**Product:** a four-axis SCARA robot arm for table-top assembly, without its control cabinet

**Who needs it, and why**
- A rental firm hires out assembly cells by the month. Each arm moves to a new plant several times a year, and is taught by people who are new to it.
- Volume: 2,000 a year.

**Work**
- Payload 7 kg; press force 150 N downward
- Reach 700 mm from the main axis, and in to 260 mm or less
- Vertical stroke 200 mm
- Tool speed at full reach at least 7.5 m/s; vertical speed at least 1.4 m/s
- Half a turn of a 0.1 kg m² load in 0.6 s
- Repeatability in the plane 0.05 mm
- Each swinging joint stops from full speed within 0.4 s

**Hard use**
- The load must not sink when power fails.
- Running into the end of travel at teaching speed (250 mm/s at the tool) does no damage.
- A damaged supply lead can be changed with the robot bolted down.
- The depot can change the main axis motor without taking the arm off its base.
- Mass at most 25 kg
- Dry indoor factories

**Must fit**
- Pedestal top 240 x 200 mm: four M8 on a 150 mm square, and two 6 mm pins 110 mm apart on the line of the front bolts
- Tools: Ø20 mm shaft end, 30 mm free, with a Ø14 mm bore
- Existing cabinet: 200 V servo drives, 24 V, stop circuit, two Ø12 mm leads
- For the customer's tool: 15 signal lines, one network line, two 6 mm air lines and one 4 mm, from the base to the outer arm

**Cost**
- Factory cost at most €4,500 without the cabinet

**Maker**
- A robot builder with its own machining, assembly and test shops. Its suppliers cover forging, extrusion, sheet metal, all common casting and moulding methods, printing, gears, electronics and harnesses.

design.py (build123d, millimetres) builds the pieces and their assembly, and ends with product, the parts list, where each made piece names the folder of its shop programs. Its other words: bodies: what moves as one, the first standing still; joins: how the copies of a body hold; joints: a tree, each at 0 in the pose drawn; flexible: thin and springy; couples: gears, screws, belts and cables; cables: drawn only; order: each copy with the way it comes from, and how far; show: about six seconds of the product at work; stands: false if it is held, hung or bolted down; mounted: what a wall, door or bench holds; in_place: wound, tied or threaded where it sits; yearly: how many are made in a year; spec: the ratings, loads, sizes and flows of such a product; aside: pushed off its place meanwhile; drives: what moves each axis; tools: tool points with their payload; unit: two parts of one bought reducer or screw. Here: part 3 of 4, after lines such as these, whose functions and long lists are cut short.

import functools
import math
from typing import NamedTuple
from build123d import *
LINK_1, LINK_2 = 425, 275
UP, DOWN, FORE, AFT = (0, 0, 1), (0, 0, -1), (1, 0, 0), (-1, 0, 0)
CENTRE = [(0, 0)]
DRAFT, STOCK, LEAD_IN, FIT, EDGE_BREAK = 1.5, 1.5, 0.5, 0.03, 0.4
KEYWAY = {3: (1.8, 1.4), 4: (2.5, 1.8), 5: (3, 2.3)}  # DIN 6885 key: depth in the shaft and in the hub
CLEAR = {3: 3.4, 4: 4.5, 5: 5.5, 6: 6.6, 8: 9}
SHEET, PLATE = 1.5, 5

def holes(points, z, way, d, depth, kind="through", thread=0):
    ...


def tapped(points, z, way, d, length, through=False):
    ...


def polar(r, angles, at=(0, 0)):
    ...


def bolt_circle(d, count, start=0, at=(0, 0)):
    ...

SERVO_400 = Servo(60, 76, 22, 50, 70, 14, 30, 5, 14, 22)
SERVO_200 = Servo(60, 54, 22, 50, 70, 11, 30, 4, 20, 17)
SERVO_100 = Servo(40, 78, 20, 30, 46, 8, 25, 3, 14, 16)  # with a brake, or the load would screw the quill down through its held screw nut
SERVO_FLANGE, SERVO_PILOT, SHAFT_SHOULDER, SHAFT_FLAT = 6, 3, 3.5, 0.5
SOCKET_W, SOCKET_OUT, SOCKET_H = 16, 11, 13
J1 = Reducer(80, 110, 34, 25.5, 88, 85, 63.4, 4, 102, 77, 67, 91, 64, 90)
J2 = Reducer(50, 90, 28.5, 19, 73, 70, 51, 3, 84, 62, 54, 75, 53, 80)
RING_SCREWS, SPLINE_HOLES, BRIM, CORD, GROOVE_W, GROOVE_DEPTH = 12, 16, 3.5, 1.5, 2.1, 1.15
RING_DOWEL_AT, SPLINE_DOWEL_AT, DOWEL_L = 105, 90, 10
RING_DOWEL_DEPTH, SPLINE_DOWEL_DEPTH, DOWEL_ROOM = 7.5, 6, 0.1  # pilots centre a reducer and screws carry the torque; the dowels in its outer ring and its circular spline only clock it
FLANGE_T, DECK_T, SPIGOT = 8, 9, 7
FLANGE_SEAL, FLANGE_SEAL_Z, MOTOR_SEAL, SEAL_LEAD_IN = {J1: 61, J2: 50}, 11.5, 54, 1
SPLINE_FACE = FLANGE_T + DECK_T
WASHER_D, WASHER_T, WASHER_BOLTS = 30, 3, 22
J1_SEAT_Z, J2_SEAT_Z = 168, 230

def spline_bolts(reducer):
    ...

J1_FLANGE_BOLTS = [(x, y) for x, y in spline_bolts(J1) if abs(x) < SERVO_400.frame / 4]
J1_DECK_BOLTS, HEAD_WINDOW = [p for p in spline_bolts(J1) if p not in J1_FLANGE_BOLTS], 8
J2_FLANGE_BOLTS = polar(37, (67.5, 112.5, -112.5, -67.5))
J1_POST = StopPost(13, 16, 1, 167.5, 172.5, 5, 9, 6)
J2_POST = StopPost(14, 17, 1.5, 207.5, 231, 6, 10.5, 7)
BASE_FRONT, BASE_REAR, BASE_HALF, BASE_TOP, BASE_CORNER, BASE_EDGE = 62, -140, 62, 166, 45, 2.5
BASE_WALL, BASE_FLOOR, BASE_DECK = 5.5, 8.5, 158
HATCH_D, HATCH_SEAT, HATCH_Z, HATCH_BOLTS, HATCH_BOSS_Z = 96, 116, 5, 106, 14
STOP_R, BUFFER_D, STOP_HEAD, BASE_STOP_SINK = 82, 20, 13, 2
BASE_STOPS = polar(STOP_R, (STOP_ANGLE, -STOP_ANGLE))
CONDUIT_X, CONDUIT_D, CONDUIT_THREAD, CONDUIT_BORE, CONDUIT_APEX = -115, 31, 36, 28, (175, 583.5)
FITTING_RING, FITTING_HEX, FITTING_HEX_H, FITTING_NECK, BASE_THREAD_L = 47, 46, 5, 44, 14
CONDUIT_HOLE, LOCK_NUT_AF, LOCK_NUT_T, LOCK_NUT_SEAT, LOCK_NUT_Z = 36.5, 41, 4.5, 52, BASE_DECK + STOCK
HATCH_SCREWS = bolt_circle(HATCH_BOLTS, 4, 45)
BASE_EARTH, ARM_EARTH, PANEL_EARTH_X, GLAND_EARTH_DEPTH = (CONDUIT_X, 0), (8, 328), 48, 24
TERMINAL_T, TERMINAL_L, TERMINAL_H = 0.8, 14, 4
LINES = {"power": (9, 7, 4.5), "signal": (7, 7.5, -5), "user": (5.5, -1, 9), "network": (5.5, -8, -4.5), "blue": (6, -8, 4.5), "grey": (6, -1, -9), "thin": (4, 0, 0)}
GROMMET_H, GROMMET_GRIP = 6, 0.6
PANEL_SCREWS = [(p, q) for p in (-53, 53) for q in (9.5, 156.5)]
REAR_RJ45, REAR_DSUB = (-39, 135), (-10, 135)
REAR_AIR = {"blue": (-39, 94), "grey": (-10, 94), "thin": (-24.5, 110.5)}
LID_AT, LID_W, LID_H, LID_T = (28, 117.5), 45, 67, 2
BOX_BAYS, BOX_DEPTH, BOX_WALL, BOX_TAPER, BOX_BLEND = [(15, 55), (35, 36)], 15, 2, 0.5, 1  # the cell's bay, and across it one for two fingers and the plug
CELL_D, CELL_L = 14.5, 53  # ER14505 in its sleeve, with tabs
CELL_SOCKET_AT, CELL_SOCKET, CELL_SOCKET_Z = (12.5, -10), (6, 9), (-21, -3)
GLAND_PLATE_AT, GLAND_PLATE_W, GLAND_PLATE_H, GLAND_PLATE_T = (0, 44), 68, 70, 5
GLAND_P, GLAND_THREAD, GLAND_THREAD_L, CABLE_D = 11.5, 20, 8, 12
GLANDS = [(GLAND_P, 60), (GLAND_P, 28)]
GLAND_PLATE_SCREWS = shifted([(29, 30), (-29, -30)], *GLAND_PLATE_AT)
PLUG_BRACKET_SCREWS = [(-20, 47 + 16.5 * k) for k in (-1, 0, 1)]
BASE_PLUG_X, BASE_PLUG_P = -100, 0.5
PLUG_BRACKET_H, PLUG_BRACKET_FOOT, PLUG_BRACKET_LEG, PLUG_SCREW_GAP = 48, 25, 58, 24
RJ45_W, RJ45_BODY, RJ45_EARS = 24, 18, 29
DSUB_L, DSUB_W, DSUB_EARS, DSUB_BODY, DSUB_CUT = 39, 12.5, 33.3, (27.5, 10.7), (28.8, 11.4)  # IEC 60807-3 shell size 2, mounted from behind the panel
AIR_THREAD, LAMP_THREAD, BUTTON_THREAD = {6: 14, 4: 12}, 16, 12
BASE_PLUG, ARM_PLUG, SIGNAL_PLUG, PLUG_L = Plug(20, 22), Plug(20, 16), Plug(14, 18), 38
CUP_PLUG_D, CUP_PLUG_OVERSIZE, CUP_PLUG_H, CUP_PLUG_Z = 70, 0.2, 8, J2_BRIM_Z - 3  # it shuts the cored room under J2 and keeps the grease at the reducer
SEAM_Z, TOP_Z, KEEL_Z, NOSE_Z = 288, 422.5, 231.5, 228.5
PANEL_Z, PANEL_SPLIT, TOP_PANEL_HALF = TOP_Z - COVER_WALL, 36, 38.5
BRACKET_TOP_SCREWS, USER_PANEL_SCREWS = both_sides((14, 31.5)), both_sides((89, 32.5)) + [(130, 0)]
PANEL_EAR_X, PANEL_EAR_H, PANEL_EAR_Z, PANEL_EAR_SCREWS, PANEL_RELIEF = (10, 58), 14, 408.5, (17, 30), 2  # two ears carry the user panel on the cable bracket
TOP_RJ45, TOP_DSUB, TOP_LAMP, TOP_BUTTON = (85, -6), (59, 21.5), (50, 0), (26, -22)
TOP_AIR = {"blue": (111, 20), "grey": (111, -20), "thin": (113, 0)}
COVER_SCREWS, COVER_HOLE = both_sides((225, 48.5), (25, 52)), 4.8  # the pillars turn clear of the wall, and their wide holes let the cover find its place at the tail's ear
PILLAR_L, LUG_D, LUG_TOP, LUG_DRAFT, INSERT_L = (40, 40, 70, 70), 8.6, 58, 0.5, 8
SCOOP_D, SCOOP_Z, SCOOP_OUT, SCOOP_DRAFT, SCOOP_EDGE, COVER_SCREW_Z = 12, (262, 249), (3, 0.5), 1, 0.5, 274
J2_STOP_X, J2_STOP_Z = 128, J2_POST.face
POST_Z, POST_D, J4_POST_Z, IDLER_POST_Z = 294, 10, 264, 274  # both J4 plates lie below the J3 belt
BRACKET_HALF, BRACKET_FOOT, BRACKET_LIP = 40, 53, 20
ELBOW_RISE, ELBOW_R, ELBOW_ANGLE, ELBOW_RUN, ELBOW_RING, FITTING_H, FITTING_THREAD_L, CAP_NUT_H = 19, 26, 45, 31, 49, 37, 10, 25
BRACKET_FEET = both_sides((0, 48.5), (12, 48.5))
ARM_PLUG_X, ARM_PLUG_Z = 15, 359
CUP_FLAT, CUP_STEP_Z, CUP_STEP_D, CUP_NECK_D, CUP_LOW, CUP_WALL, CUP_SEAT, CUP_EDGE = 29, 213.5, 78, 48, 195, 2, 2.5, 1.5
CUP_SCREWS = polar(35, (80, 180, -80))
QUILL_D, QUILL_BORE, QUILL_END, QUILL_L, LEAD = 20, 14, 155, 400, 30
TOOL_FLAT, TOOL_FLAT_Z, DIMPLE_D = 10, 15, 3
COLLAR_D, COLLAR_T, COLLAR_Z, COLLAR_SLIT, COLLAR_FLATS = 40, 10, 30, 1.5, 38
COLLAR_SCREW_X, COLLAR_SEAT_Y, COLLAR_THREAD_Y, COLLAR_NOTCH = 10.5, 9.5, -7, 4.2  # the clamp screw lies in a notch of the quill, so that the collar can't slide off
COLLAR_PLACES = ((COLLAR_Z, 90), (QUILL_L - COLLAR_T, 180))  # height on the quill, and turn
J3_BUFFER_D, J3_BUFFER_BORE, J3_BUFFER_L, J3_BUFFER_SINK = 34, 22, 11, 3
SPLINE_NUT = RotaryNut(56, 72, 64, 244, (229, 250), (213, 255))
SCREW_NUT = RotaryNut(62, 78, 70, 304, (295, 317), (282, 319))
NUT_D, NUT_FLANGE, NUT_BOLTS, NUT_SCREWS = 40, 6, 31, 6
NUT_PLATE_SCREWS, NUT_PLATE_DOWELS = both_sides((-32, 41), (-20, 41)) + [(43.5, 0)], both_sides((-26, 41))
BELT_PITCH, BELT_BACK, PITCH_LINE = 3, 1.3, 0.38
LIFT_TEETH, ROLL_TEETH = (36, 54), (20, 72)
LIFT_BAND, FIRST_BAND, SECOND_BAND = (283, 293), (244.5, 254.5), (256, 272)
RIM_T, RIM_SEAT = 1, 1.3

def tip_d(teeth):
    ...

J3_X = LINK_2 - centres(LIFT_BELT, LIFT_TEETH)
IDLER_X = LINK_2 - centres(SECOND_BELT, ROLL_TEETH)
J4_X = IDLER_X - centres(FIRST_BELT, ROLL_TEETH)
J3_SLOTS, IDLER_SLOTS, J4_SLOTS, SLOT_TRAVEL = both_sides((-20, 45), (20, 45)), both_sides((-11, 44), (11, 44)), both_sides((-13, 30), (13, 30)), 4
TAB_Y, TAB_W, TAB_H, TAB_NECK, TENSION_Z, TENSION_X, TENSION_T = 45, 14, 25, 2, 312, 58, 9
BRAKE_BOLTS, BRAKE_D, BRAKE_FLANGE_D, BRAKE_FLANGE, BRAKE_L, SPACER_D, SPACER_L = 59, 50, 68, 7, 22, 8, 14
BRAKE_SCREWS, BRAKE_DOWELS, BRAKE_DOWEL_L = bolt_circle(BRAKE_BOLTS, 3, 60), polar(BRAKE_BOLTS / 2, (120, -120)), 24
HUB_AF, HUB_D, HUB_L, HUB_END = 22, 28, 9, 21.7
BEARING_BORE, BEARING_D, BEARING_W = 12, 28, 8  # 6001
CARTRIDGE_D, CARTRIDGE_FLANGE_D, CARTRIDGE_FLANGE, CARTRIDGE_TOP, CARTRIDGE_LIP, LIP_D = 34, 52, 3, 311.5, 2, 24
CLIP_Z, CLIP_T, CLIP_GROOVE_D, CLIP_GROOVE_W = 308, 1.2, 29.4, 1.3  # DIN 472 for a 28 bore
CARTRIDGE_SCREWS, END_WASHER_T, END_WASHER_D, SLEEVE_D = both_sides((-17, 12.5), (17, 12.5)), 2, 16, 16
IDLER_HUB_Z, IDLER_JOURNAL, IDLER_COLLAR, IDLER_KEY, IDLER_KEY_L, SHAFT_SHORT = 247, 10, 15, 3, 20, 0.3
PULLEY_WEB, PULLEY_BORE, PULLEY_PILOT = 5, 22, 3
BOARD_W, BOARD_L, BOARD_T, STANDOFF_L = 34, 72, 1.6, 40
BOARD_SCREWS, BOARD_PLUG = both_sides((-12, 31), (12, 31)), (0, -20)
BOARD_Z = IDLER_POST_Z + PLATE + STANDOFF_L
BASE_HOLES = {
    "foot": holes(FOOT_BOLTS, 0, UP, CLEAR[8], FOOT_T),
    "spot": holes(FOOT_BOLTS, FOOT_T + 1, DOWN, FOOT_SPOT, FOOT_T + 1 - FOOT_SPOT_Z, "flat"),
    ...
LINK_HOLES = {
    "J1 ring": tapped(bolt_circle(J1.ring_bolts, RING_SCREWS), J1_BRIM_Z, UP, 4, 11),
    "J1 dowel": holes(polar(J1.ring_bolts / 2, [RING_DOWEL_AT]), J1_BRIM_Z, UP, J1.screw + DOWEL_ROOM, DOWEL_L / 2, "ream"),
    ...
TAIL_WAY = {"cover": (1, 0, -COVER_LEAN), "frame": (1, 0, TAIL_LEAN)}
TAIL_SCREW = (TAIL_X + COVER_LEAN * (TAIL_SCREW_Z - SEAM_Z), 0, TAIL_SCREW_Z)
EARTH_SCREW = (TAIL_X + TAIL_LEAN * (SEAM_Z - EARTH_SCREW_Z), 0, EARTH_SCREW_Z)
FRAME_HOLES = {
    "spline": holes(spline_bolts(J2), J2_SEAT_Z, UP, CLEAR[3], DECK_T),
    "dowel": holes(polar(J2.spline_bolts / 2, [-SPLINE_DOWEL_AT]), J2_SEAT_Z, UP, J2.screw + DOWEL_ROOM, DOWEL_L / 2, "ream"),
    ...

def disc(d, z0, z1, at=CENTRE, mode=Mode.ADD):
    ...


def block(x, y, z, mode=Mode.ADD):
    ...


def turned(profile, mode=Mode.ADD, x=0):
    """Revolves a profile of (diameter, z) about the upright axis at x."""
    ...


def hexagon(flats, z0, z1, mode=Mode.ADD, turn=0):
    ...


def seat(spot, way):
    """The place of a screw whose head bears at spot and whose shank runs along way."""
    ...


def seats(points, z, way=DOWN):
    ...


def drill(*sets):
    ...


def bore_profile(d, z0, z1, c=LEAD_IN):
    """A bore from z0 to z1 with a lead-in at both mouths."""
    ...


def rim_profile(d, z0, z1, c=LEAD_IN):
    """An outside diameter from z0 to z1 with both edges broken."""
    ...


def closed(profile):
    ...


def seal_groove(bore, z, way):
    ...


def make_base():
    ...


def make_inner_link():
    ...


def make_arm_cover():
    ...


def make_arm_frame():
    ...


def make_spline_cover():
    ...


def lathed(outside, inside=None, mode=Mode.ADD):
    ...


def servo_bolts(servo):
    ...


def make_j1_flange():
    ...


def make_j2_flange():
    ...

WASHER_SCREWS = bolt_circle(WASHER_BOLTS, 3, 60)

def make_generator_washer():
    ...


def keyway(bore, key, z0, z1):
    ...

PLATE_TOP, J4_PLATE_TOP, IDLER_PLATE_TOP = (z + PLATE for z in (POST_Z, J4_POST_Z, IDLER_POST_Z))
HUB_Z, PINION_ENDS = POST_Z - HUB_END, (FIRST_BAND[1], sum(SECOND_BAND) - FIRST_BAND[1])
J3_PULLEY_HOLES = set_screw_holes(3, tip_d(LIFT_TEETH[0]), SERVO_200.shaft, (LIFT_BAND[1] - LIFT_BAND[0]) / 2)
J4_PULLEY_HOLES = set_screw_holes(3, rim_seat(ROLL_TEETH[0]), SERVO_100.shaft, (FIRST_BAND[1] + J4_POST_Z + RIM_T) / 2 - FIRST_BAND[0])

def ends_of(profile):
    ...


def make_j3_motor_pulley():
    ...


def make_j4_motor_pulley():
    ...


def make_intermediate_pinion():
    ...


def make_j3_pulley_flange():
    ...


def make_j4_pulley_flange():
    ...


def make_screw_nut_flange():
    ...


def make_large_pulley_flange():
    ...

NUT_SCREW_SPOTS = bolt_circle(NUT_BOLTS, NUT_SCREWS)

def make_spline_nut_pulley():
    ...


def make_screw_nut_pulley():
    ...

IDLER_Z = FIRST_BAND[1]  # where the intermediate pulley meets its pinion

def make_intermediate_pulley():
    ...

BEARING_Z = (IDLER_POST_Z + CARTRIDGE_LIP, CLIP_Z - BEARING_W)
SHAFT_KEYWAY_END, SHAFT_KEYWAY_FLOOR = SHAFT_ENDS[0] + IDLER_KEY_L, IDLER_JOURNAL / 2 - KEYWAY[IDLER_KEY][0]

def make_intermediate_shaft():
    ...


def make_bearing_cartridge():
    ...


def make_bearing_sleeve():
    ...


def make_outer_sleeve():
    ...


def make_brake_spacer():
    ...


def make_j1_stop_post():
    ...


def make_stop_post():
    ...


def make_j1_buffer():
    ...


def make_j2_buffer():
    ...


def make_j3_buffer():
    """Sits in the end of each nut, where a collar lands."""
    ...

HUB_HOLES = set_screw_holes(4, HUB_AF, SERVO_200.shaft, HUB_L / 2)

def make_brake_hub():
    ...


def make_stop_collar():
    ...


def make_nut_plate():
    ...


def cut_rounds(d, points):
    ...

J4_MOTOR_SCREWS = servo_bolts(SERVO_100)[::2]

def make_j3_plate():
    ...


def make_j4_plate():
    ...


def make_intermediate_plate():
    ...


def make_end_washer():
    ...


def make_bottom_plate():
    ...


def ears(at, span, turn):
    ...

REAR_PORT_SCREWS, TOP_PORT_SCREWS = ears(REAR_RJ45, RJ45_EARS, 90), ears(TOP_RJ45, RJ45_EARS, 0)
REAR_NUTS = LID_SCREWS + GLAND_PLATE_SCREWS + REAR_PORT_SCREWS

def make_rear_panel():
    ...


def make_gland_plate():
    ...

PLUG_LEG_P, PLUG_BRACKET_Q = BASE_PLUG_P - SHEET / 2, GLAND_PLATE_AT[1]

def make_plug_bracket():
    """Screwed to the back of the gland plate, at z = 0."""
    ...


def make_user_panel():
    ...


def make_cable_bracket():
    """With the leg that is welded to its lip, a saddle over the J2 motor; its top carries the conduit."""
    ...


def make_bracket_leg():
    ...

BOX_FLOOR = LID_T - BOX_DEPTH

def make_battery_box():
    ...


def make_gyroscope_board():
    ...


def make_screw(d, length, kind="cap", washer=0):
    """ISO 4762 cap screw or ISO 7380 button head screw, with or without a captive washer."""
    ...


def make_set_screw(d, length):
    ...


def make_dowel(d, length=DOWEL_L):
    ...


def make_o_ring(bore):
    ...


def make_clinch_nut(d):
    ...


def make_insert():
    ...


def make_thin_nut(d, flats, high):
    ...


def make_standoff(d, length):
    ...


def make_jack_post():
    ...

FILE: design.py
def make_ring_terminal():
    with BuildPart() as part:
        with BuildSketch():
            Circle(4)
            Rectangle(TERMINAL_L, TERMINAL_H, align=(Align.MIN, Align.CENTER))
            cut_rounds(4.3, CENTRE)
        extrude(amount=TERMINAL_T)
        block((6, TERMINAL_L), (-TERMINAL_H / 2, TERMINAL_H / 2), (0, TERMINAL_H))
    return part.part


@functools.cache
def make_motor_key(servo):
    with BuildPart() as part:
        with BuildSketch(Plane.YZ):
            SlotOverall(servo.key_length, servo.key, rotation=90)
        extrude(amount=servo.key)
    return part.part


def key_seat(servo):
    return Pos(servo.shaft / 2 - KEYWAY[servo.key][0], 0, servo.key_z)


def make_pulley_key():
    with BuildPart() as part:
        block((0, IDLER_KEY), (-IDLER_KEY / 2, IDLER_KEY / 2), (0, IDLER_KEY_L))
    return part.part


def make_circlip():
    with BuildPart() as part:
        with BuildSketch():
            Circle(CLIP_GROOVE_D / 2)
            cut_rounds(LIP_D, CENTRE)
            lugs = polar(LIP_D / 2 - 0.3, (25, -25))
            with Locations(*lugs):
                Circle(2.2)
            cut_rounds(2, lugs)
            Rectangle(CLIP_GROOVE_D, 6, align=(Align.MIN, Align.CENTER), mode=Mode.SUBTRACT)
        extrude(amount=CLIP_T)
    return part.part


def make_cup_plug():
    with BuildPart() as part:
        d = CUP_PLUG_D + CUP_PLUG_OVERSIZE
        turned([(0, 0), (d - 3, 0), (d, -1.5), *rim_profile(d, 0, -CUP_PLUG_H, 0.3)[2:], (d - 2, -CUP_PLUG_H), (d - 2, -2), (d - 4, -1), (0, -1)])
    return part.part


def make_bearing_ring(inner):
    with BuildPart() as part:
        if inner:
            lathed([(17.1, 0), (17.1, BEARING_W)], bore_profile(BEARING_BORE, 0, BEARING_W, 0.3))
        else:
            lathed(rim_profile(BEARING_D, 0, BEARING_W, 0.3), [(17.2, 0), (17.2, BEARING_W)])
    return part.part


def make_belt(teeth, distance, width):
    """A toothed belt's back, on the tips of its pulleys' teeth; the small pulley is at the origin."""
    with BuildPart() as part:  # its teeth aren't drawn
        for back, mode in ((BELT_BACK, Mode.ADD), (0, Mode.SUBTRACT)):
            small, large = (tip_d(n) / 2 + back for n in teeth)
            angle = 90 + math.degrees(math.asin((large - small) / distance))
            a, b = polar(small, (angle, -angle)), polar(large, (angle, -angle), (distance, 0))
            with BuildSketch():
                with BuildLine():
                    ThreePointArc(a[0], (-small, 0), a[1])
                    Line(a[1], b[1])
                    ThreePointArc(b[1], (distance + large, 0), b[0])
                    Line(b[0], a[0])
                make_face()
            extrude(amount=width, dir=UP, mode=mode)
    return part.part


# Bought units: servo motors (shaft along +z from the flange, sockets on +x)
def servo_section(servo, z):
    with BuildSketch(Plane.XY.offset(z)) as section:
        Rectangle(servo.frame, servo.frame)
        cut_rounds(servo.frame / 10 + 8, bolt_circle(servo.bolts + 4.6, 4, 45))
    return section.sketch


def socket_z(servo):
    """Where the power and the encoder socket lie."""
    return 9 - servo.stator, -servo.stator - servo.encoder / 2


def rotor_profile(servo, gap=0):
    drum, journal = servo.frame * 0.5 + 20 * gap, servo.shaft + 3 + 2 * gap
    return [(journal, -servo.stator), (journal, 10 - servo.stator - gap), (drum, 10 - servo.stator - gap), (drum, gap - 14), (journal, gap - 14), (journal, SERVO_PILOT)]


def servo_socket(servo, z):
    block((servo.frame / 2 - 1, servo.frame / 2 + SOCKET_OUT), (-SOCKET_W / 2, SOCKET_W / 2), (z - SOCKET_H / 2, z + SOCKET_H / 2))


@functools.cache
def make_stator(servo):
    with BuildPart() as part:
        with BuildSketch():
            RectangleRounded(servo.frame, servo.frame, 2)
            cut_rounds(CLEAR[4], servo_bolts(servo)[::2 if servo is SERVO_100 else 1])
        extrude(amount=-SERVO_FLANGE)
        extrude(servo_section(servo, -servo.stator), servo.stator - SERVO_FLANGE)
        lathed([(servo.pilot - FIT, 0), *rim_profile(servo.pilot - FIT, 0, SERVO_PILOT)[2:]])
        servo_socket(servo, socket_z(servo)[0])
        turned(closed(rotor_profile(servo, 0.04)), Mode.SUBTRACT)
    return part.part


@functools.cache
def make_encoder(servo):
    with BuildPart() as part:
        extrude(servo_section(servo, -servo.stator - servo.encoder), servo.encoder)
        servo_socket(servo, socket_z(servo)[1])
        disc(servo.frame / 2 + 2, -servo.stator - 9, -servo.stator, mode=Mode.SUBTRACT)
    return part.part


MAIN_SHAFT_HOLE = tapped(CENTRE, SERVO_400.shaft_length, DOWN, 4, 11)


@functools.cache
def make_rotor(servo):
    r, shaft = servo.shaft / 2, servo.shaft - 0.02
    with BuildPart() as part:
        code_disc = [(servo.frame / 2, -servo.stator - 7), (servo.frame / 2, -servo.stator - 5), (6, -servo.stator - 5), (6, -servo.stator)]
        lathed([*code_disc, *rotor_profile(servo)[:-1], (servo.shaft + 3, SHAFT_SHOULDER), (shaft, SHAFT_SHOULDER), *rim_profile(shaft, 0, servo.shaft_length)[2:]])
        add(make_motor_key(servo).moved(key_seat(servo)), mode=Mode.SUBTRACT)
        if servo is SERVO_400:
            drill(MAIN_SHAFT_HOLE)
        else:
            block((-r, SHAFT_FLAT - r), (-r, r), (SERVO_PILOT + 2, servo.shaft_length), Mode.SUBTRACT)
            block((-r, r), (r - SHAFT_FLAT, r), (SERVO_PILOT + 2, servo.shaft_length), Mode.SUBTRACT)
    return part.part


# Strain wave reducers (z = 0 on the circular spline's face); their teeth aren't drawn
def race(reducer, gap):
    """The parting of the crossed roller bearing, round its rollers."""
    low, top = reducer.height - reducer.ring, reducer.height - BRIM
    return [(reducer.race + gap + d, z) for d, z in ((0, low), (0, (low + top) / 2 - 4), (-8, (low + top) / 2), (0, (low + top) / 2 + 4), (0, top))]


def spline_threads(reducer):
    return tapped(spline_bolts(reducer), 0, UP, reducer.screw, 2 * reducer.screw + 1.5)


def ring_holes(reducer, dowel_play=0):
    return [holes(bolt_circle(reducer.ring_bolts, RING_SCREWS), reducer.height, DOWN, CLEAR[reducer.screw], reducer.ring),
            holes(polar(reducer.ring_bolts / 2, [RING_DOWEL_AT]), reducer.height, DOWN, reducer.screw + dowel_play, RING_DOWEL_DEPTH, "flat")]


def make_circular_spline(reducer):
    outer, top, rollers = reducer.spline - FIT, reducer.height - BRIM - 1, race(reducer, 0)
    with BuildPart() as part:
        lathed([*rim_profile(outer, 0, top)[:2], (outer, rollers[0][1]), *rollers[:-1], (reducer.race, top)], [(reducer.teeth, 0), (reducer.teeth, 11), (reducer.teeth + 2, 12), (reducer.teeth + 2, top)])
        seal_groove(reducer.spline_seal, 0, 1)
        drill(spline_threads(reducer), holes(polar(reducer.spline_bolts / 2, [SPLINE_DOWEL_AT]), 0, UP, reducer.screw, SPLINE_DOWEL_DEPTH, "flat"))
    return part.part


def make_output_bearing(reducer):
    with BuildPart() as part:
        lathed([(reducer.outer - FIT, reducer.height - reducer.ring), (reducer.outer - FIT, reducer.height - BRIM)], race(reducer, 0.08))
        drill(*ring_holes(reducer))
    return part.part


def make_flexspline(reducer):
    cup, low, outer = reducer.teeth - 0.1, reducer.height - BRIM, reducer.outer - FIT
    with BuildPart() as part:
        turned([(cup - 1.6, 0.5), (cup, 0.5), (cup, low), (outer, low), *rim_profile(outer, low, reducer.height)[2:], (reducer.race - 2, reducer.height), (reducer.race - 2, low + 0.8), (cup - 1.6, low + 0.8)])
        seal_groove(reducer.brim_seal, reducer.height, -1)
        drill(*ring_holes(reducer, 0.02))
    return part.part


GENERATOR_TOP = SERVO_400.shaft_length - SPLINE_FACE
GENERATOR_HOLES = tapped(WASHER_SCREWS, GENERATOR_TOP, DOWN, 3, 8.5)


def make_wave_generator(reducer):
    with BuildPart() as part:
        lathed([*rim_profile(reducer.teeth - 1.8, 1, 10), (WASHER_D + 2, 10), (WASHER_D + 2, GENERATOR_TOP)], bore_profile(SERVO_400.shaft, 1, GENERATOR_TOP))
        keyway(SERVO_400.shaft, SERVO_400.key, 0, GENERATOR_TOP)
        drill(GENERATOR_HOLES)
    return part.part


# Ball screw spline (z = 0 on each nut's flange seat); the right-hand helical groove and the balls aren't drawn
SPLINE_GROOVES, SPLINE_BALL = bolt_circle(QUILL_D + 1.6, 4, 45), 3.2

def make_quill():
    r = QUILL_D / 2
    with BuildPart() as part:
        lathed(rim_profile(QUILL_D - 0.02, 0, QUILL_L), bore_profile(QUILL_BORE, 0, QUILL_L))
        disc(SPLINE_BALL, 0, QUILL_L, SPLINE_GROOVES, Mode.SUBTRACT)
        block((r - 1, r), (-r, r), (TOOL_FLAT_Z - TOOL_FLAT / 2, TOOL_FLAT_Z + TOOL_FLAT / 2), Mode.SUBTRACT)
        with Locations(Pos(r - 1 - DIMPLE_D / 4, 0, TOOL_FLAT_Z) * Rot(0, -90, 0)):
            Cone(DIMPLE_D / 2, 0, DIMPLE_D / 2, mode=Mode.SUBTRACT)
        with Locations(*[Rot(0, 0, turn) * Pos(COLLAR_SCREW_X, 0, z + COLLAR_T / 2) * Rot(90, 0, 0) for z, turn in COLLAR_PLACES]):
            Cylinder(COLLAR_NOTCH / 2, QUILL_D, mode=Mode.SUBTRACT)
    return part.part


def nut_race(unit, gap):
    low, top = (z - unit.face for z in unit.ring)
    return [(NUT_D + 5 + gap + d, z) for d, z in ((0, low), (0, low + 4), (5, low + 6.5), (5, top - 6.5), (0, top - 4), (0, top))]


def nut_threads(unit):
    end, way = (unit.nut[1], DOWN) if unit is SPLINE_NUT else (unit.nut[0], UP)
    return tapped(NUT_SCREW_SPOTS, end - unit.face, way, 4, 8.5)


def make_nut_ring(unit):
    low, top = (z - unit.face for z in unit.ring)
    with BuildPart() as part:
        lathed([*rim_profile(unit.seat - FIT, low, 0)[:2], (unit.seat - FIT, 0), *rim_profile(unit.flange, 0, NUT_FLANGE)] + [(unit.seat - 2, NUT_FLANGE), (unit.seat - 2, top)] * (top > NUT_FLANGE), nut_race(unit, 0.08))
        drill(holes(bolt_circle(unit.bolts, NUT_SCREWS, 30), NUT_FLANGE, DOWN, CLEAR[4], NUT_FLANGE))
    return part.part


def make_rotary_nut(unit):
    (low, top), races, d = (z - unit.face for z in unit.nut), nut_race(unit, 0), NUT_D - FIT
    with BuildPart() as part:
        lathed([*rim_profile(d, low, top)[:2], (d, races[0][1]), *races, (d, races[-1][1]), *rim_profile(d, low, top)[2:]], bore_profile(QUILL_D + 0.04, low, top))
        if unit is SPLINE_NUT:
            disc(SPLINE_BALL - 0.08, low + 5, top - 3, SPLINE_GROOVES)
        end, way = (low, 1) if unit is SPLINE_NUT else (top, -1)
        disc(J3_BUFFER_D, end, end + way * J3_BUFFER_SINK, mode=Mode.SUBTRACT)
        drill(nut_threads(unit))
    return part.part


# Brake (z = 0 on its spacers)
def make_brake():
    with BuildPart() as part:
        lathed([*rim_profile(BRAKE_D, -BRAKE_L, 0)[:2], (BRAKE_D, -BRAKE_FLANGE), *rim_profile(BRAKE_FLANGE_D, -BRAKE_FLANGE, 0)],
               [(16, -BRAKE_L), (16, -9), (HUB_D + 4, -9), (HUB_D + 4, -6.1), (BRAKE_D - 5, -6.1), (BRAKE_D - 5, -1.4), (HUB_D + 4, -1.4), (HUB_D + 4, 0)])
        block((-5, 5), (BRAKE_D / 2 - 1, BRAKE_D / 2 + 6), (-BRAKE_L + 3, -BRAKE_L + 11))
        drill(holes(BRAKE_SCREWS, 0, DOWN, CLEAR[4], BRAKE_FLANGE), holes(BRAKE_DOWELS, 0, DOWN, 4, BRAKE_FLANGE))
    return part.part


def make_brake_disc():
    half = HUB_AF / 2 + 0.05
    with BuildPart() as part:
        disc(BRAKE_D - 6, -6, -1.5)
        block((-half, half), (-half, half), (-6, -1.5), Mode.SUBTRACT)
    return part.part


# Fittings and panel parts (z = 0 on the panel's outer face)
def conduit_nut(ring):
    """Sealing ring, locking clip with its two windows, and ribbed cap nut of a conduit fitting; its mouth is at z = 0."""
    with BuildPart() as part:
        lathed([(44, -CAP_NUT_H), (ring, -24), (ring, -21), (ring - 3, -20), (ring - 3, -18), (ring - 1, -17), (ring - 1, -15), (45, -14), (45, -2), (41, 0)],
               [(CONDUIT_BORE, -CAP_NUT_H), (CONDUIT_BORE, -1), (CONDUIT_D + 1, -1), (CONDUIT_D + 1, 0)])
        disc(5, -12, 0, bolt_circle(47, 16), Mode.SUBTRACT)
        for s in (1, -1):
            block((-3, 3), (s * (ring / 2 - 3), s * ring), (-20.5, -16), Mode.SUBTRACT)
    return part.part


def swivel_spigot(gap, top=14):
    return [(d + 2 * gap, top - z) for d, z in ((34, 11 + gap), (34, 8 + gap), (40, 8 + gap), (40, 5 - gap), (34, 5 - gap), (34, 0))]


BASE_SOCKET_H = FITTING_H - CAP_NUT_H - 0.2


def make_base_fitting():
    """The fixed part of the straight swivel fitting, which a lock nut holds in the deck."""
    spigot = swivel_spigot(0.1, BASE_SOCKET_H)
    with BuildPart() as part:
        hexagon(FITTING_HEX, 0, FITTING_HEX_H, turn=30)
        lathed([(FITTING_HEX + 8, 0), (FITTING_HEX + 8, FITTING_HEX_H - 2), (FITTING_HEX - 1, FITTING_HEX_H)], mode=Mode.INTERSECT)
        disc(CONDUIT_THREAD, -BASE_THREAD_L, 0)
        disc(FITTING_NECK, FITTING_HEX_H, BASE_SOCKET_H)
        lathed([(CONDUIT_BORE, -BASE_THREAD_L), (CONDUIT_BORE, spigot[0][1]), *spigot], mode=Mode.SUBTRACT)
    return part.part


def make_base_swivel():
    spigot = swivel_spigot(0, BASE_SOCKET_H)[:-1] + [(34, FITTING_H - CAP_NUT_H)]
    with BuildPart() as part:
        lathed(spigot, [(CONDUIT_BORE, z) for z in ends_of(spigot)])
        add(conduit_nut(FITTING_RING).moved(Pos(0, 0, FITTING_H)))
    return part.part


def make_swivel_socket():
    with BuildPart() as part:
        lathed([(CONDUIT_THREAD, -FITTING_THREAD_L), (CONDUIT_THREAD, 0), (50, 0), (50, 10), (48, 10.5), (50, 11), (50, 13), (48, 14)], [(CONDUIT_BORE, -FITTING_THREAD_L), (CONDUIT_BORE, 2.9), *swivel_spigot(0.1)])
    return part.part


ELBOW_WAY = Vector(-math.sin(math.radians(ELBOW_ANGLE)), 0, math.cos(math.radians(ELBOW_ANGLE)))
ELBOW_BEND = Vector(ELBOW_R * (ELBOW_WAY.Z - 1), 0, ELBOW_RISE - ELBOW_R * ELBOW_WAY.X)
ELBOW_MOUTH = ELBOW_BEND + ELBOW_WAY * ELBOW_RUN


def make_swivel_elbow():
    with BuildPart() as part:
        lathed([*swivel_spigot(0)[:-1], (34, 14.2), (39, 14.2), (39, ELBOW_RISE)])
        hexagon(41, ELBOW_RISE - 1, ELBOW_RISE + 11, turn=30)
        for d, mode in ((39, Mode.ADD), (CONDUIT_BORE, Mode.SUBTRACT)):
            with BuildSketch(Plane.XY.offset(ELBOW_RISE)):
                Circle(d / 2)
            revolve(axis=Axis((-ELBOW_R, 0, ELBOW_RISE), (0, -1, 0)), revolution_arc=ELBOW_ANGLE, mode=mode)
            with BuildSketch(Plane(ELBOW_BEND, z_dir=ELBOW_WAY)):
                Circle(d / 2)
            extrude(amount=ELBOW_RUN - CAP_NUT_H, mode=mode)
        disc(CONDUIT_BORE, 0, ELBOW_RISE, mode=Mode.SUBTRACT)
        add(conduit_nut(ELBOW_RING).moved(Plane(ELBOW_MOUTH, z_dir=ELBOW_WAY).location))
    return part.part


def make_grommet():
    """Sits in a conduit fitting's bore and grips each line."""
    with BuildPart() as part:
        lathed(rim_profile(CONDUIT_BORE + GROMMET_GRIP, -GROMMET_H / 2, GROMMET_H / 2))
        for d, *place in LINES.values():
            disc(d, -GROMMET_H / 2, GROMMET_H / 2, [place], Mode.SUBTRACT)
    return part.part


def make_gland():
    with BuildPart() as part:
        disc(GLAND_THREAD, -GLAND_THREAD_L, 10)
        hexagon(26, 0, 4, turn=30)
        hexagon(26, 10, 19, turn=30)
        lathed([(25, 19), (23, 22), (17, 23.5)])
        disc(CABLE_D + 0.2, -GLAND_THREAD_L, 24, mode=Mode.SUBTRACT)
    return part.part


UNION_IN, PORT_IN, DSUB_IN = 17, 20, 9


@functools.cache
def make_air_union(tube):
    d = AIR_THREAD[tube]
    with BuildPart() as part:
        lathed([(d - 3, -UNION_IN), (d - 3, -12), (d, -12), (d, 6), (d - 4, 6), (d - 4, 8), (d - 2, 8), (d - 2, 10)])
        hexagon(d + 2, -SHEET - 4, -SHEET)
        disc(tube + 0.1, -UNION_IN, 10, mode=Mode.SUBTRACT)
    return part.part


def make_network_socket():
    with BuildPart() as part:
        with BuildSketch():
            RectangleRounded(RJ45_W, RJ45_W, 3)
            SlotCenterToCenter(RJ45_EARS, 7)
            cut_rounds(CLEAR[3], ears((0, 0), RJ45_EARS, 0))
        extrude(amount=2)
        with BuildSketch(Plane.XY.offset(-PORT_IN)):
            RectangleRounded(RJ45_BODY, RJ45_BODY, 1)
        extrude(amount=PORT_IN + 5)
        block((-4, 4), (-6, 6), (-8, 5), Mode.SUBTRACT)  # RJ45
        block((4, 6.5), (-2.5, 2.5), (-8, 5), Mode.SUBTRACT)
    return part.part


SIGNAL_SOCKET_NUTS = tapped(ears((0, 0), DSUB_EARS, 0), -SHEET, DOWN, 3, 4, True)


def make_signal_socket():
    with BuildPart() as part:
        with BuildSketch(Plane.XY.offset(-SHEET)):
            RectangleRounded(DSUB_L, DSUB_W, 1.5)
        extrude(amount=-1)
        disc(5, -SHEET - SIGNAL_SOCKET_NUTS.depth, -SHEET, ears((0, 0), DSUB_EARS, 0))
        with BuildSketch(Plane.XY.offset(-DSUB_IN)):
            RectangleRounded(*DSUB_BODY, 1)
        extrude(amount=DSUB_IN - SHEET)
        with BuildSketch(Plane.XY.offset(-SHEET)) as shell:
            Trapezoid(25.2, 7.9, 80)
            fillet(shell.vertices(), 2.4)
            cut_rounds(1, [(2.74 * (k - 3.5), -1.42) for k in range(8)] + [(2.74 * (k - 3), 1.42) for k in range(7)])
        extrude(amount=6)
        drill(SIGNAL_SOCKET_NUTS)
    return part.part


def make_lamp():
    with BuildPart() as part:
        lathed([(12, -PORT_IN), (12, -12), (LAMP_THREAD, -12), (LAMP_THREAD, 0), (20, 0), (20, 9)])
        with Locations((0, 0, 9)):
            Sphere(10, arc_size1=0, align=(Align.CENTER, Align.CENTER, Align.MIN))
    return part.part


def make_brake_button():
    with BuildPart() as part:
        lathed([(9, -PORT_IN), (9, -11), (BUTTON_THREAD, -11), (BUTTON_THREAD, 0), (14, 0), (14, 2), (12, 3), (8, 3), (8, 5)])
    return part.part


def plug_threads():
    return tapped([(s * PLUG_SCREW_GAP / 2, 0) for s in (1, -1)], 0, UP, 3, 8)


@functools.cache
def make_plug(plug):
    """A mated pair of keyed multi-pole plugs, screwed to a bracket at z = 0."""
    high, wide = plug
    with BuildPart() as part:
        block((-PLUG_L / 2, PLUG_L / 2), (-high / 2, high / 2), (0, wide))
        chamfer(part.edges().filter_by(Axis.X).group_by(Axis.Z)[-1], 1.5)
        block((-0.3, 0.3), (-high / 2, high / 2), (wide - 1, wide), Mode.SUBTRACT)
        block((-6, 6), (-2.5, 2.5), (wide - 1, wide + 1.5))  # latch
        drill(plug_threads())
    return part.part


def make_cell_socket():
    """With the cell's plug in it; its collar lies on the box's floor, and two barbs catch behind it."""
    (w, h), under = (size / 2 for size in CELL_SOCKET), BOX_FLOOR - BOX_WALL - 0.1
    with BuildPart() as part:
        block((-w, w), (-h, h), CELL_SOCKET_Z)
        block((-w - 1, w + 1), (-h - 1, h + 1), (BOX_FLOOR, BOX_FLOOR + 1))
        with BuildSketch(Plane.YZ):
            Polygon((-h - 0.5, under), (-h, under - 3), (h, under - 3), (h + 0.5, under), align=None)
        extrude(amount=w / 2, both=True)
        for s in (1, -1):
            block((-w, w), (s * (h - 1.6), s * (h - 0.8)), (CELL_SOCKET_Z[0], BOX_FLOOR), Mode.SUBTRACT)
    return part.part


def make_cell():
    with BuildPart() as part:
        lathed(rim_profile(CELL_D, -CELL_L / 2, CELL_L / 2))
    return part.part


ROBOT = Rot(0, 0, -90)
ARM = ROBOT * Pos(LINK_1, 0, 0)
QUILL, J3_AXIS, J4_AXIS, IDLER = (ARM * Pos(x, 0, 0) for x in (LINK_2, J3_X, J4_X, IDLER_X))
FLIP = Rot(180, 0, 0)
J1_UNIT, J2_UNIT = ROBOT * Pos(0, 0, J1_SEAT_Z), ARM * Pos(0, 0, J2_SEAT_Z) * FLIP
UNITS = (J1_UNIT, J2_UNIT)
J1_MOTOR, J2_MOTOR = MOTORS = tuple(unit * Pos(0, 0, -SPLINE_FACE) for unit in UNITS)
J3_MOTOR, J4_MOTOR = J3_AXIS * Pos(0, 0, PLATE_TOP) * FLIP, J4_AXIS * Pos(0, 0, J4_PLATE_TOP) * FLIP
BASE_FITTING = ROBOT * Pos(CONDUIT_X, 0, BASE_TOP)
REAR = ROBOT * Plane((BASE_REAR, 0, 0), x_dir=(0, -1, 0), z_dir=AFT).location
REAR_FACE, TOP_FACE = REAR * Pos(0, 0, SHEET), ARM * Pos(0, 0, PANEL_Z)
BRAKE_Z = POST_Z - SPACER_L
COLLARS = [QUILL * Pos(0, 0, QUILL_END + z) * Rot(0, 0, turn) for z, turn in COLLAR_PLACES]
BASE_PLUGS = [REAR * Plane((BASE_PLUG_P, q, BASE_REAR - BASE_PLUG_X), x_dir=UP, z_dir=FORE).location for _, q in GLANDS]
ARM_PLUGS = [ARM * Plane((ARM_PLUG_X, y, ARM_PLUG_Z), x_dir=FORE, z_dir=(0, -y, 0)).location for y in (BRACKET_HALF - SHEET, -BRACKET_HALF)]
LUGS = [ARM * Pos(x, y, SEAM_Z + length) * FLIP for (x, y), length in zip(COVER_SCREWS, PILLAR_L)]
TERMINALS = (ROBOT * Pos(*BASE_EARTH, BASE_FLOOR) * Rot(0, 0, 90), ARM * Plane((ARM_EARTH[0], BRACKET_HALF, ARM_EARTH[1]), x_dir=AFT, z_dir=(0, 1, 0)).location,
             ARM * Plane((PANEL_EARTH_X, TOP_PANEL_HALF, PANEL_EAR_Z), x_dir=DOWN, z_dir=(0, 1, 0)).location,
             REAR_FACE * Plane((BASE_PLUG_P - SHEET, PLUG_BRACKET_Q, -GLAND_EARTH_DEPTH), x_dir=DOWN, z_dir=AFT).location)
PANEL_EARS = [ARM * seat((x, s * TOP_PANEL_HALF, PANEL_EAR_Z), (0, -s, 0)) for s in (1, -1) for x in PANEL_EAR_SCREWS]
SIGNAL_SOCKETS = (REAR_FACE * Pos(*REAR_DSUB) * Rot(0, 0, 90), TOP_FACE * Pos(*TOP_DSUB))
GROMMETS = (BASE_FITTING * Pos(0, 0, -GROMMET_H / 2), TOP_FACE * Pos(0, 0, -GROMMET_H / 2) * Rot(0, 180, 0))
PORT_SCREWS = ((REAR_FACE, REAR_PORT_SCREWS), (TOP_FACE, TOP_PORT_SCREWS))
CAPTIVE = 0.8


def at(place, points, z=0):
    return [place * Pos(x, y, z) for x, y in points]


def screwed(place, points, z, way=DOWN):
    return [place * s for s in seats(points, z, way)]


def set_screws(place, sets, shaft, length):
    """Set screws whose tips bear on the flats of a motor's shaft."""
    return [place * seat(Vector(0, 0, h.spots[0][2]) - Vector(h.way) * (shaft / 2 - SHAFT_FLAT + length), h.way) for h in sets]


def ports(line):
    return [REAR_FACE * Pos(*REAR_AIR[line]), TOP_FACE * Pos(*TOP_AIR[line])]


if __name__ == "__main__":
    washer, j3_flange, j4_flange, end_washer = make_generator_washer(), make_j3_pulley_flange(), make_j4_pulley_flange(), make_end_washer()
    collar, spacer, standoff, insert, gland = make_stop_collar(), make_brake_spacer(), make_standoff(3, STANDOFF_L), make_insert(), make_gland()
    inner_ring, outer_ring, network_socket, signal_socket = make_bearing_ring(True), make_bearing_ring(False), make_network_socket(), make_signal_socket()
    terminal, grommet, jack_post, large_flange, j3_buffer = make_ring_terminal(), make_grommet(), make_jack_post(), make_large_pulley_flange(), make_j3_buffer()
    j3_pulley, j4_pulley, hub = J3_AXIS * Pos(0, 0, LIFT_BAND[0]), J4_AXIS * Pos(0, 0, FIRST_BAND[0]), J3_AXIS * Pos(0, 0, HUB_Z)
    assembly = Compound(children=[
        ROBOT * make_base(),  # Base-1
        ROBOT * Pos(0, 0, HATCH_Z - SHEET) * make_bottom_plate(),  # Bottom plate-1
        *[p * make_screw(3, 6, "button") for p in screwed(ROBOT, HATCH_SCREWS, HATCH_Z - SHEET, UP)],  # Bottom plate screw
        *[p * make_screw(8, 12) for p in screwed(ROBOT, BASE_STOPS, BASE_TOP - BASE_STOP_SINK)],  # J1 stop screw
        BASE_FITTING * make_base_fitting(),  # Base conduit fitting-1
        BASE_FITTING * make_base_swivel(),  # Base swivel-1
        ROBOT * Pos(CONDUIT_X, 0, LOCK_NUT_Z - LOCK_NUT_T) * Rot(0, 0, 30) * make_thin_nut(CONDUIT_THREAD, LOCK_NUT_AF, LOCK_NUT_T),  # Conduit lock nut-1
        *[p * grommet for p in GROMMETS],  # Harness grommet
        *[p * terminal for p in TERMINALS],  # Ring terminal
        *[p * Pos(0, 0, TERMINAL_T) * make_screw(4, 8, "button", CAPTIVE) for p in TERMINALS],  # Bonding screw
        *[p * seat((0, 0, -SHEET), UP) * make_clinch_nut(4) for p in TERMINALS[1:]],  # Bonding nut
        *[p * Rot(0, 0, 180) * make_stator(SERVO_400) for p in MOTORS],  # Main motor stator
        *[p * Rot(0, 0, 180) * make_encoder(SERVO_400) for p in MOTORS],  # Main motor encoder
        *[p * make_rotor(SERVO_400) for p in MOTORS],  # Main motor rotor
        *[s * make_screw(4, 12) for p in MOTORS for s in screwed(p, servo_bolts(SERVO_400), -SERVO_FLANGE, UP)],  # Main motor screw
        *[p * key_seat(SERVO_400) * make_motor_key(SERVO_400) for p in MOTORS],  # Motor key
        *[p * Pos(0, 0, GENERATOR_TOP) * washer for p in UNITS],  # Generator washer
        *[p * Pos(0, 0, GENERATOR_TOP + WASHER_T) * make_screw(4, 12) for p in UNITS],  # Generator centre screw
        *[s * make_screw(3, 10) for p in UNITS for s in at(p, WASHER_SCREWS, GENERATOR_TOP + WASHER_T)],  # Generator screw
        J1_MOTOR * make_j1_flange(),  # J1 motor flange-1
        J1_MOTOR * Pos(0, 0, FLANGE_SEAL_Z) * make_o_ring(FLANGE_SEAL[J1]),  # J1 flange seal-1
        J1_MOTOR * Pos(0, 0, GROOVE_DEPTH / 2) * make_o_ring(MOTOR_SEAL),  # J1 motor seal-1
        J1_UNIT * make_circular_spline(J1),  # J1 circular spline-1
        J1_UNIT * make_output_bearing(J1),  # J1 output bearing-1
        J1_UNIT * make_flexspline(J1),  # J1 flexspline-1
        J1_UNIT * make_wave_generator(J1),  # J1 wave generator-1
        J1_UNIT * Pos(0, 0, GROOVE_DEPTH / 2) * make_o_ring(J1.spline_seal),  # J1 spline seal-1
        J1_UNIT * Pos(0, 0, J1.height - GROOVE_DEPTH / 2) * make_o_ring(J1.brim_seal),  # J1 brim seal-1
        *[p * make_screw(4, 16) for p in screwed(J1_MOTOR, J1_DECK_BOLTS, FLANGE_T, UP)],  # J1 spline screw
        *[p * make_screw(4, 25) for p in screwed(J1_MOTOR, J1_FLANGE_BOLTS, 0, UP)],  # J1 flange screw
        *[p * make_screw(4, 35) for p in screwed(J1_UNIT, bolt_circle(J1.ring_bolts, RING_SCREWS), J1.height - J1.ring, UP)],  # J1 ring screw
        *[ROBOT * Pos(h.spots[0]) * Pos(0, 0, -below) * make_dowel(4) for h, below in ((BASE_HOLES["dowel"], DOWEL_L - SPLINE_DOWEL_DEPTH), (LINK_HOLES["J1 dowel"], RING_DOWEL_DEPTH))],  # J1 dowel
        ROBOT * make_inner_link(),  # Inner link-1
        ROBOT * Pos(STOP_R, 0, J1_POST.low) * make_j1_stop_post(),  # J1 stop post-1
        ROBOT * Pos(STOP_R, 0, J1_POST.low + J1_POST.lip) * make_j1_buffer(),  # J1 buffer-1
        ROBOT * seat((STOP_R, 0, J1_POST.low + J1_POST.sink), UP) * make_screw(J1_POST.screw, 16),  # J1 buffer screw-1
        ARM * Pos(0, 0, CUP_PLUG_Z) * make_cup_plug(),  # Cup plug-1
        J2_MOTOR * make_j2_flange(),  # J2 motor flange-1
        J2_MOTOR * Pos(0, 0, FLANGE_SEAL_Z) * make_o_ring(FLANGE_SEAL[J2]),  # J2 flange seal-1
        J2_MOTOR * Pos(0, 0, GROOVE_DEPTH / 2) * make_o_ring(MOTOR_SEAL),  # J2 motor seal-1
        J2_UNIT * make_circular_spline(J2),  # J2 circular spline-1
        J2_UNIT * make_output_bearing(J2),  # J2 output bearing-1
        J2_UNIT * make_flexspline(J2),  # J2 flexspline-1
        J2_UNIT * make_wave_generator(J2),  # J2 wave generator-1
        J2_UNIT * Pos(0, 0, GROOVE_DEPTH / 2) * make_o_ring(J2.spline_seal),  # J2 spline seal-1
        J2_UNIT * Pos(0, 0, J2.height - GROOVE_DEPTH / 2) * make_o_ring(J2.brim_seal),  # J2 brim seal-1
        *[p * make_screw(3, 14) for p in screwed(J2_MOTOR, spline_bolts(J2), FLANGE_T, UP)],  # J2 spline screw
        *[p * make_screw(3, 14) for p in screwed(J2_MOTOR, J2_FLANGE_BOLTS, 0, UP)],  # J2 flange screw
        *[p * make_screw(3, 25) for p in screwed(J2_UNIT, bolt_circle(J2.ring_bolts, RING_SCREWS), J2.height - J2.ring, UP)],  # J2 ring screw
        *[p * Pos(h.spots[0]) * Pos(0, 0, -below) * make_dowel(3) for p, h, below in ((ARM, FRAME_HOLES["dowel"], SPLINE_DOWEL_DEPTH), (ROBOT, LINK_HOLES["J2 dowel"], DOWEL_L - RING_DOWEL_DEPTH))],  # J2 dowel
        ARM * make_arm_frame(),  # Arm frame-1
        ARM * Pos(J2_STOP_X, 0, J2_POST.low) * make_stop_post(),  # J2 stop post-1
        ARM * Pos(J2_STOP_X, 0, J2_POST.low + J2_POST.lip) * make_j2_buffer(),  # J2 buffer-1
        ARM * seat((J2_STOP_X, 0, J2_POST.low + J2_POST.sink), UP) * make_screw(J2_POST.screw, 40),  # J2 stop screw-1
        ARM * seat(EARTH_SCREW, TAIL_WAY["frame"]) * make_screw(4, 8, "button"),  # Earth screw-1
        QUILL * Pos(0, 0, SPLINE_NUT.face) * make_nut_ring(SPLINE_NUT),  # Spline nut ring-1
        QUILL * Pos(0, 0, SPLINE_NUT.face) * make_rotary_nut(SPLINE_NUT),  # Spline nut-1
        QUILL * Pos(0, 0, SCREW_NUT.face) * make_nut_ring(SCREW_NUT),  # Screw nut ring-1
        QUILL * Pos(0, 0, SCREW_NUT.face) * make_rotary_nut(SCREW_NUT),  # Screw nut-1
        *[p * make_screw(4, 16) for n in (SPLINE_NUT, SCREW_NUT) for p in at(QUILL, bolt_circle(n.bolts, NUT_SCREWS, 30), n.face + NUT_FLANGE)],  # Nut ring screw
        QUILL * Pos(0, 0, SPLINE_NUT.nut[1]) * make_spline_nut_pulley(),  # Spline nut pulley-1
        QUILL * Pos(0, 0, SCREW_NUT.nut[0]) * make_screw_nut_pulley(),  # Screw nut pulley-1
        QUILL * Pos(0, 0, LIFT_BAND[0] - RIM_T) * make_screw_nut_flange(),  # Screw nut flange-1
        *[p * Pos(0, 0, band[0] - RIM_T) * large_flange for p, band in ((QUILL, SECOND_BAND), (IDLER, FIRST_BAND))],  # Large pulley flange
        *[QUILL * Pos(0, 0, z) * j3_buffer for z in (SPLINE_NUT.nut[0] + J3_BUFFER_SINK - J3_BUFFER_L, SCREW_NUT.nut[1] - J3_BUFFER_SINK)],  # J3 buffer
        *[p * make_screw(4, 12) for z, way in ((SPLINE_NUT.nut[1] + PULLEY_WEB, DOWN), (SCREW_NUT.nut[0] - PULLEY_WEB, UP)) for p in screwed(QUILL, NUT_SCREW_SPOTS, z, way)],  # Nut pulley screw
        QUILL * Pos(0, 0, POST_Z) * make_nut_plate(),  # Nut plate-1
        *[p * make_dowel(3) for p in at(QUILL, NUT_PLATE_DOWELS, POST_Z - DOWEL_L / 2)],  # Nut plate dowel
        *[p * make_screw(4, 20) for p in at(QUILL, NUT_PLATE_SCREWS, SCREW_NUT.face)],  # Nut plate screw
        QUILL * Pos(0, 0, QUILL_END) * make_quill(),  # Quill-1
        *[p * collar for p in COLLARS],  # Stop collar
        *[p * seat((COLLAR_SCREW_X, COLLAR_SEAT_Y, COLLAR_T / 2), (0, -1, 0)) * make_screw(4, 25) for p in COLLARS],  # Collar screw
        J4_AXIS * Pos(0, 0, J4_POST_Z) * make_j4_plate(),  # J4 plate-1
        J4_MOTOR * Rot(0, 0, 90) * make_stator(SERVO_100),  # J4 motor stator-1
        J4_MOTOR * Rot(0, 0, 90) * make_encoder(SERVO_100),  # J4 motor encoder-1
        J4_MOTOR * make_rotor(SERVO_100),  # J4 motor rotor-1
        J4_MOTOR * key_seat(SERVO_100) * make_motor_key(SERVO_100),  # J4 motor key-1
        *[p * make_screw(4, 10) for p in at(J4_AXIS, J4_MOTOR_SCREWS, J4_PLATE_TOP + SERVO_FLANGE)],  # J4 motor screw
        j4_pulley * make_j4_motor_pulley(),  # J4 motor pulley-1
        *[p * make_set_screw(3, 4) for p in set_screws(j4_pulley, J4_PULLEY_HOLES, SERVO_100.shaft, 4)],  # J4 set screw
        *[p * Pos(0, 0, z) * j4_flange for p, band in ((J4_AXIS, FIRST_BAND), (IDLER, SECOND_BAND)) for z in (band[0] - RIM_T, band[1])],  # J4 pulley flange
        IDLER * Pos(0, 0, IDLER_POST_Z) * make_intermediate_plate(),  # Intermediate plate-1
        IDLER * Pos(0, 0, IDLER_PLATE_TOP) * make_bearing_cartridge(),  # Bearing cartridge-1
        *[IDLER * Pos(0, 0, z) * outer_ring for z in BEARING_Z],  # Bearing outer ring
        *[IDLER * Pos(0, 0, z) * inner_ring for z in BEARING_Z],  # Bearing inner ring
        IDLER * Pos(0, 0, BEARING_Z[0] + BEARING_W) * make_bearing_sleeve(),  # Bearing sleeve-1
        IDLER * Pos(0, 0, BEARING_Z[0] + BEARING_W) * make_outer_sleeve(),  # Outer sleeve-1
        IDLER * Pos(0, 0, CLIP_Z) * make_circlip(),  # Bearing circlip-1
        *[p * make_screw(4, 8) for p in at(IDLER, CARTRIDGE_SCREWS, IDLER_PLATE_TOP + CARTRIDGE_FLANGE)],  # Cartridge screw
        IDLER * Pos(0, 0, IDLER_Z) * make_intermediate_shaft(),  # Intermediate shaft-1
        IDLER * Pos(0, 0, IDLER_Z) * make_intermediate_pulley(),  # Intermediate pulley-1
        IDLER * Pos(0, 0, SECOND_BAND[0]) * make_intermediate_pinion(),  # Intermediate pinion-1
        IDLER * Pos(SHAFT_KEYWAY_FLOOR, 0, IDLER_HUB_Z + SHAFT_SHORT) * make_pulley_key(),  # Pulley key-1
        *[IDLER * Pos(0, 0, z) * end_washer for z in (IDLER_HUB_Z - END_WASHER_T, CLIP_Z)],  # End washer
        *[IDLER * seat((0, 0, z), way) * make_screw(4, 10, "button") for z, way in ((IDLER_HUB_Z - END_WASHER_T, UP), (CLIP_Z + END_WASHER_T, DOWN))],  # Shaft end screw
        J4_AXIS * Pos(0, 0, sum(FIRST_BAND) / 2 - 4.5) * make_belt(ROLL_TEETH, IDLER_X - J4_X, 9),  # J4 first belt-1

        IDLER * Pos(0, 0, sum(SECOND_BAND) / 2 - 7.5) * make_belt(ROLL_TEETH, LINK_2 - IDLER_X, 15),  # J4 second belt-1
        J3_AXIS * Pos(0, 0, POST_Z) * make_j3_plate(),  # J3 plate-1
        J3_MOTOR * Rot(0, 0, 90) * make_stator(SERVO_200),  # J3 motor stator-1
        J3_MOTOR * Rot(0, 0, 90) * make_encoder(SERVO_200),  # J3 motor encoder-1
        J3_MOTOR * make_rotor(SERVO_200),  # J3 motor rotor-1
        J3_MOTOR * key_seat(SERVO_200) * make_motor_key(SERVO_200),  # J3 motor key-1
        *[p * make_screw(4, 12) for p in at(J3_AXIS, servo_bolts(SERVO_200), PLATE_TOP + SERVO_FLANGE)],  # J3 motor screw
        j3_pulley * make_j3_motor_pulley(),  # J3 motor pulley-1
        *[p * make_set_screw(3, 10) for p in set_screws(j3_pulley, J3_PULLEY_HOLES, SERVO_200.shaft, 10)],  # J3 pulley set screw
        *[J3_AXIS * Pos(0, 0, z) * j3_flange for z in (LIFT_BAND[0] - RIM_T, LIFT_BAND[1])],  # J3 pulley flange
        hub * make_brake_hub(),  # Brake hub-1
        *[p * make_set_screw(4, 5) for p in set_screws(hub, HUB_HOLES, SERVO_200.shaft, 5)],  # J3 set screw
        *[p * spacer for p in at(J3_AXIS, BRAKE_SCREWS, BRAKE_Z)],  # Brake spacer
        *[p * make_dowel(4, BRAKE_DOWEL_L) for p in at(J3_AXIS, BRAKE_DOWELS, BRAKE_Z - BRAKE_FLANGE)],  # Brake dowel
        J3_AXIS * Pos(0, 0, BRAKE_Z) * make_brake(),  # Brake-1
        J3_AXIS * Pos(0, 0, BRAKE_Z) * make_brake_disc(),  # Brake disc-1
        *[p * make_screw(4, 25) for p in screwed(J3_AXIS, BRAKE_SCREWS, BRAKE_Z - BRAKE_FLANGE, UP)],  # Brake screw
        J3_AXIS * Pos(0, 0, sum(LIFT_BAND) / 2 - 4.5) * make_belt(LIFT_TEETH, LINK_2 - J3_X, 9),  # J3 belt-1
        *[p * make_screw(4, 12, washer=CAPTIVE) for axis, slots, z in ((J4_AXIS, J4_SLOTS, J4_POST_Z), (IDLER, IDLER_SLOTS, IDLER_POST_Z), (J3_AXIS, J3_SLOTS, POST_Z)) for p in at(axis, slots, z + PLATE)],  # Plate screw
        ARM * seat((TENSION_X, TAB_Y, TENSION_Z), FORE) * make_screw(4, 20),  # Tension screw-1
        *[p * standoff for p in at(IDLER, BOARD_SCREWS, IDLER_PLATE_TOP)],  # Board standoff
        IDLER * Pos(0, 0, BOARD_Z) * make_gyroscope_board(),  # Gyroscope board-1
        *[p * make_screw(3, 6) for p in at(IDLER, BOARD_SCREWS, BOARD_Z + BOARD_T)],  # Board screw
        ARM * Pos(0, 0, POST_Z) * make_cable_bracket(),  # Cable bracket-1
        ARM * Pos(0, 0, POST_Z) * make_bracket_leg(),  # Bracket leg-1
        *[p * make_screw(4, 10) for p in at(ARM, BRACKET_FEET, POST_Z + SHEET)],  # Bracket screw
        ARM_PLUGS[0] * make_plug(ARM_PLUG),  # Arm plug-1
        BASE_PLUGS[0] * make_plug(BASE_PLUG),  # Base plug-1
        *[p * make_plug(SIGNAL_PLUG) for p in (ARM_PLUGS[1], BASE_PLUGS[1])],  # Signal plug
        *[s * make_screw(3, 8) for p in ARM_PLUGS + BASE_PLUGS for s in screwed(p, [spot[:2] for spot in plug_threads().spots], -SHEET, UP)],  # Plug screw
        TOP_FACE * Pos(0, 0, -SHEET - 6) * make_thin_nut(CONDUIT_THREAD, 42, 6),  # Conduit nut-1
        TOP_FACE * make_swivel_socket(),  # Swivel socket-1
        TOP_FACE * make_swivel_elbow(),  # Swivel elbow-1
        TOP_FACE * Pos(*TOP_BUTTON) * make_brake_button(),  # Brake button-1
        TOP_FACE * Pos(*TOP_BUTTON, -SHEET - 3) * make_thin_nut(BUTTON_THREAD, 14, 3),  # Button nut-1
        TOP_FACE * Pos(0, 0, -SHEET) * make_user_panel(),  # User panel-1
        *[p * seat((0, 0, -SHEET), UP) * make_clinch_nut(4) for p in PANEL_EARS],  # Ear clinch nut
        *[p * Pos(0, 0, sheets * SHEET) * make_screw(4, 8, "button", CAPTIVE) for p, sheets in zip(PANEL_EARS, (1, 1, 2, 2))],  # Ear screw
        TOP_FACE * Pos(*TOP_LAMP) * make_lamp(),  # Lamp-1
        TOP_FACE * Pos(*TOP_LAMP, -SHEET - 3) * make_thin_nut(LAMP_THREAD, 19, 3),  # Lamp nut-1
        *[p * make_clinch_nut(4) for p in screwed(TOP_FACE, BRACKET_TOP_SCREWS + USER_PANEL_SCREWS, -SHEET, UP)],  # Top clinch nut
        ARM * make_arm_cover(),  # Arm cover-1
        *[p * insert for p in LUGS],  # Cover insert
        *[p * make_standoff(4, PILLAR_L[0]) for p in LUGS[:2]],  # Front pillar
        *[p * make_standoff(4, PILLAR_L[2]) for p in LUGS[2:]],  # Rear pillar
        *[p * make_screw(4, 20) for p in screwed(ARM, COVER_SCREWS, COVER_SCREW_Z, UP)],  # Cover screw
        *[p * make_screw(4, 8, "button") for p in at(ARM, BRACKET_TOP_SCREWS + USER_PANEL_SCREWS, TOP_Z)],  # Top screw
        ARM * seat(TAIL_SCREW, TAIL_WAY["cover"]) * make_screw(4, 10, "button"),  # Tail screw-1
        QUILL * make_spline_cover(),  # Spline cover-1
        *[p * make_screw(3, 8, "button") for p in screwed(QUILL, CUP_SCREWS, NOSE_Z - CUP_SEAT, UP)],  # Spline cover screw
        REAR * make_rear_panel(),  # Rear panel-1
        *[p * make_screw(4, 10, "button", CAPTIVE) for p in at(REAR_FACE, PANEL_SCREWS)],  # Panel screw
        *[p * make_clinch_nut(3) for p in screwed(REAR, REAR_NUTS, 0, UP)],  # Rear clinch nut
        *[p * make_clinch_nut(3) for p in screwed(REAR_FACE, PLUG_BRACKET_SCREWS, -SHEET, UP)],  # Bracket clinch nut
        *[p * make_clinch_nut(3) for p in screwed(TOP_FACE, TOP_PORT_SCREWS, -SHEET, UP)],  # Socket clinch nut
        REAR_FACE * make_gland_plate(),  # Gland plate-1
        *[p * gland for p in at(REAR_FACE, GLANDS, GLAND_PLATE_T)],  # Cable gland
        REAR_FACE * make_plug_bracket(),  # Plug bracket-1
        *[p * make_screw(3, 10, "button") for p in at(REAR_FACE, GLAND_PLATE_SCREWS + PLUG_BRACKET_SCREWS, GLAND_PLATE_T)],  # Gland plate screw
        REAR_FACE * Pos(*LID_AT) * make_battery_box(),  # Battery box-1
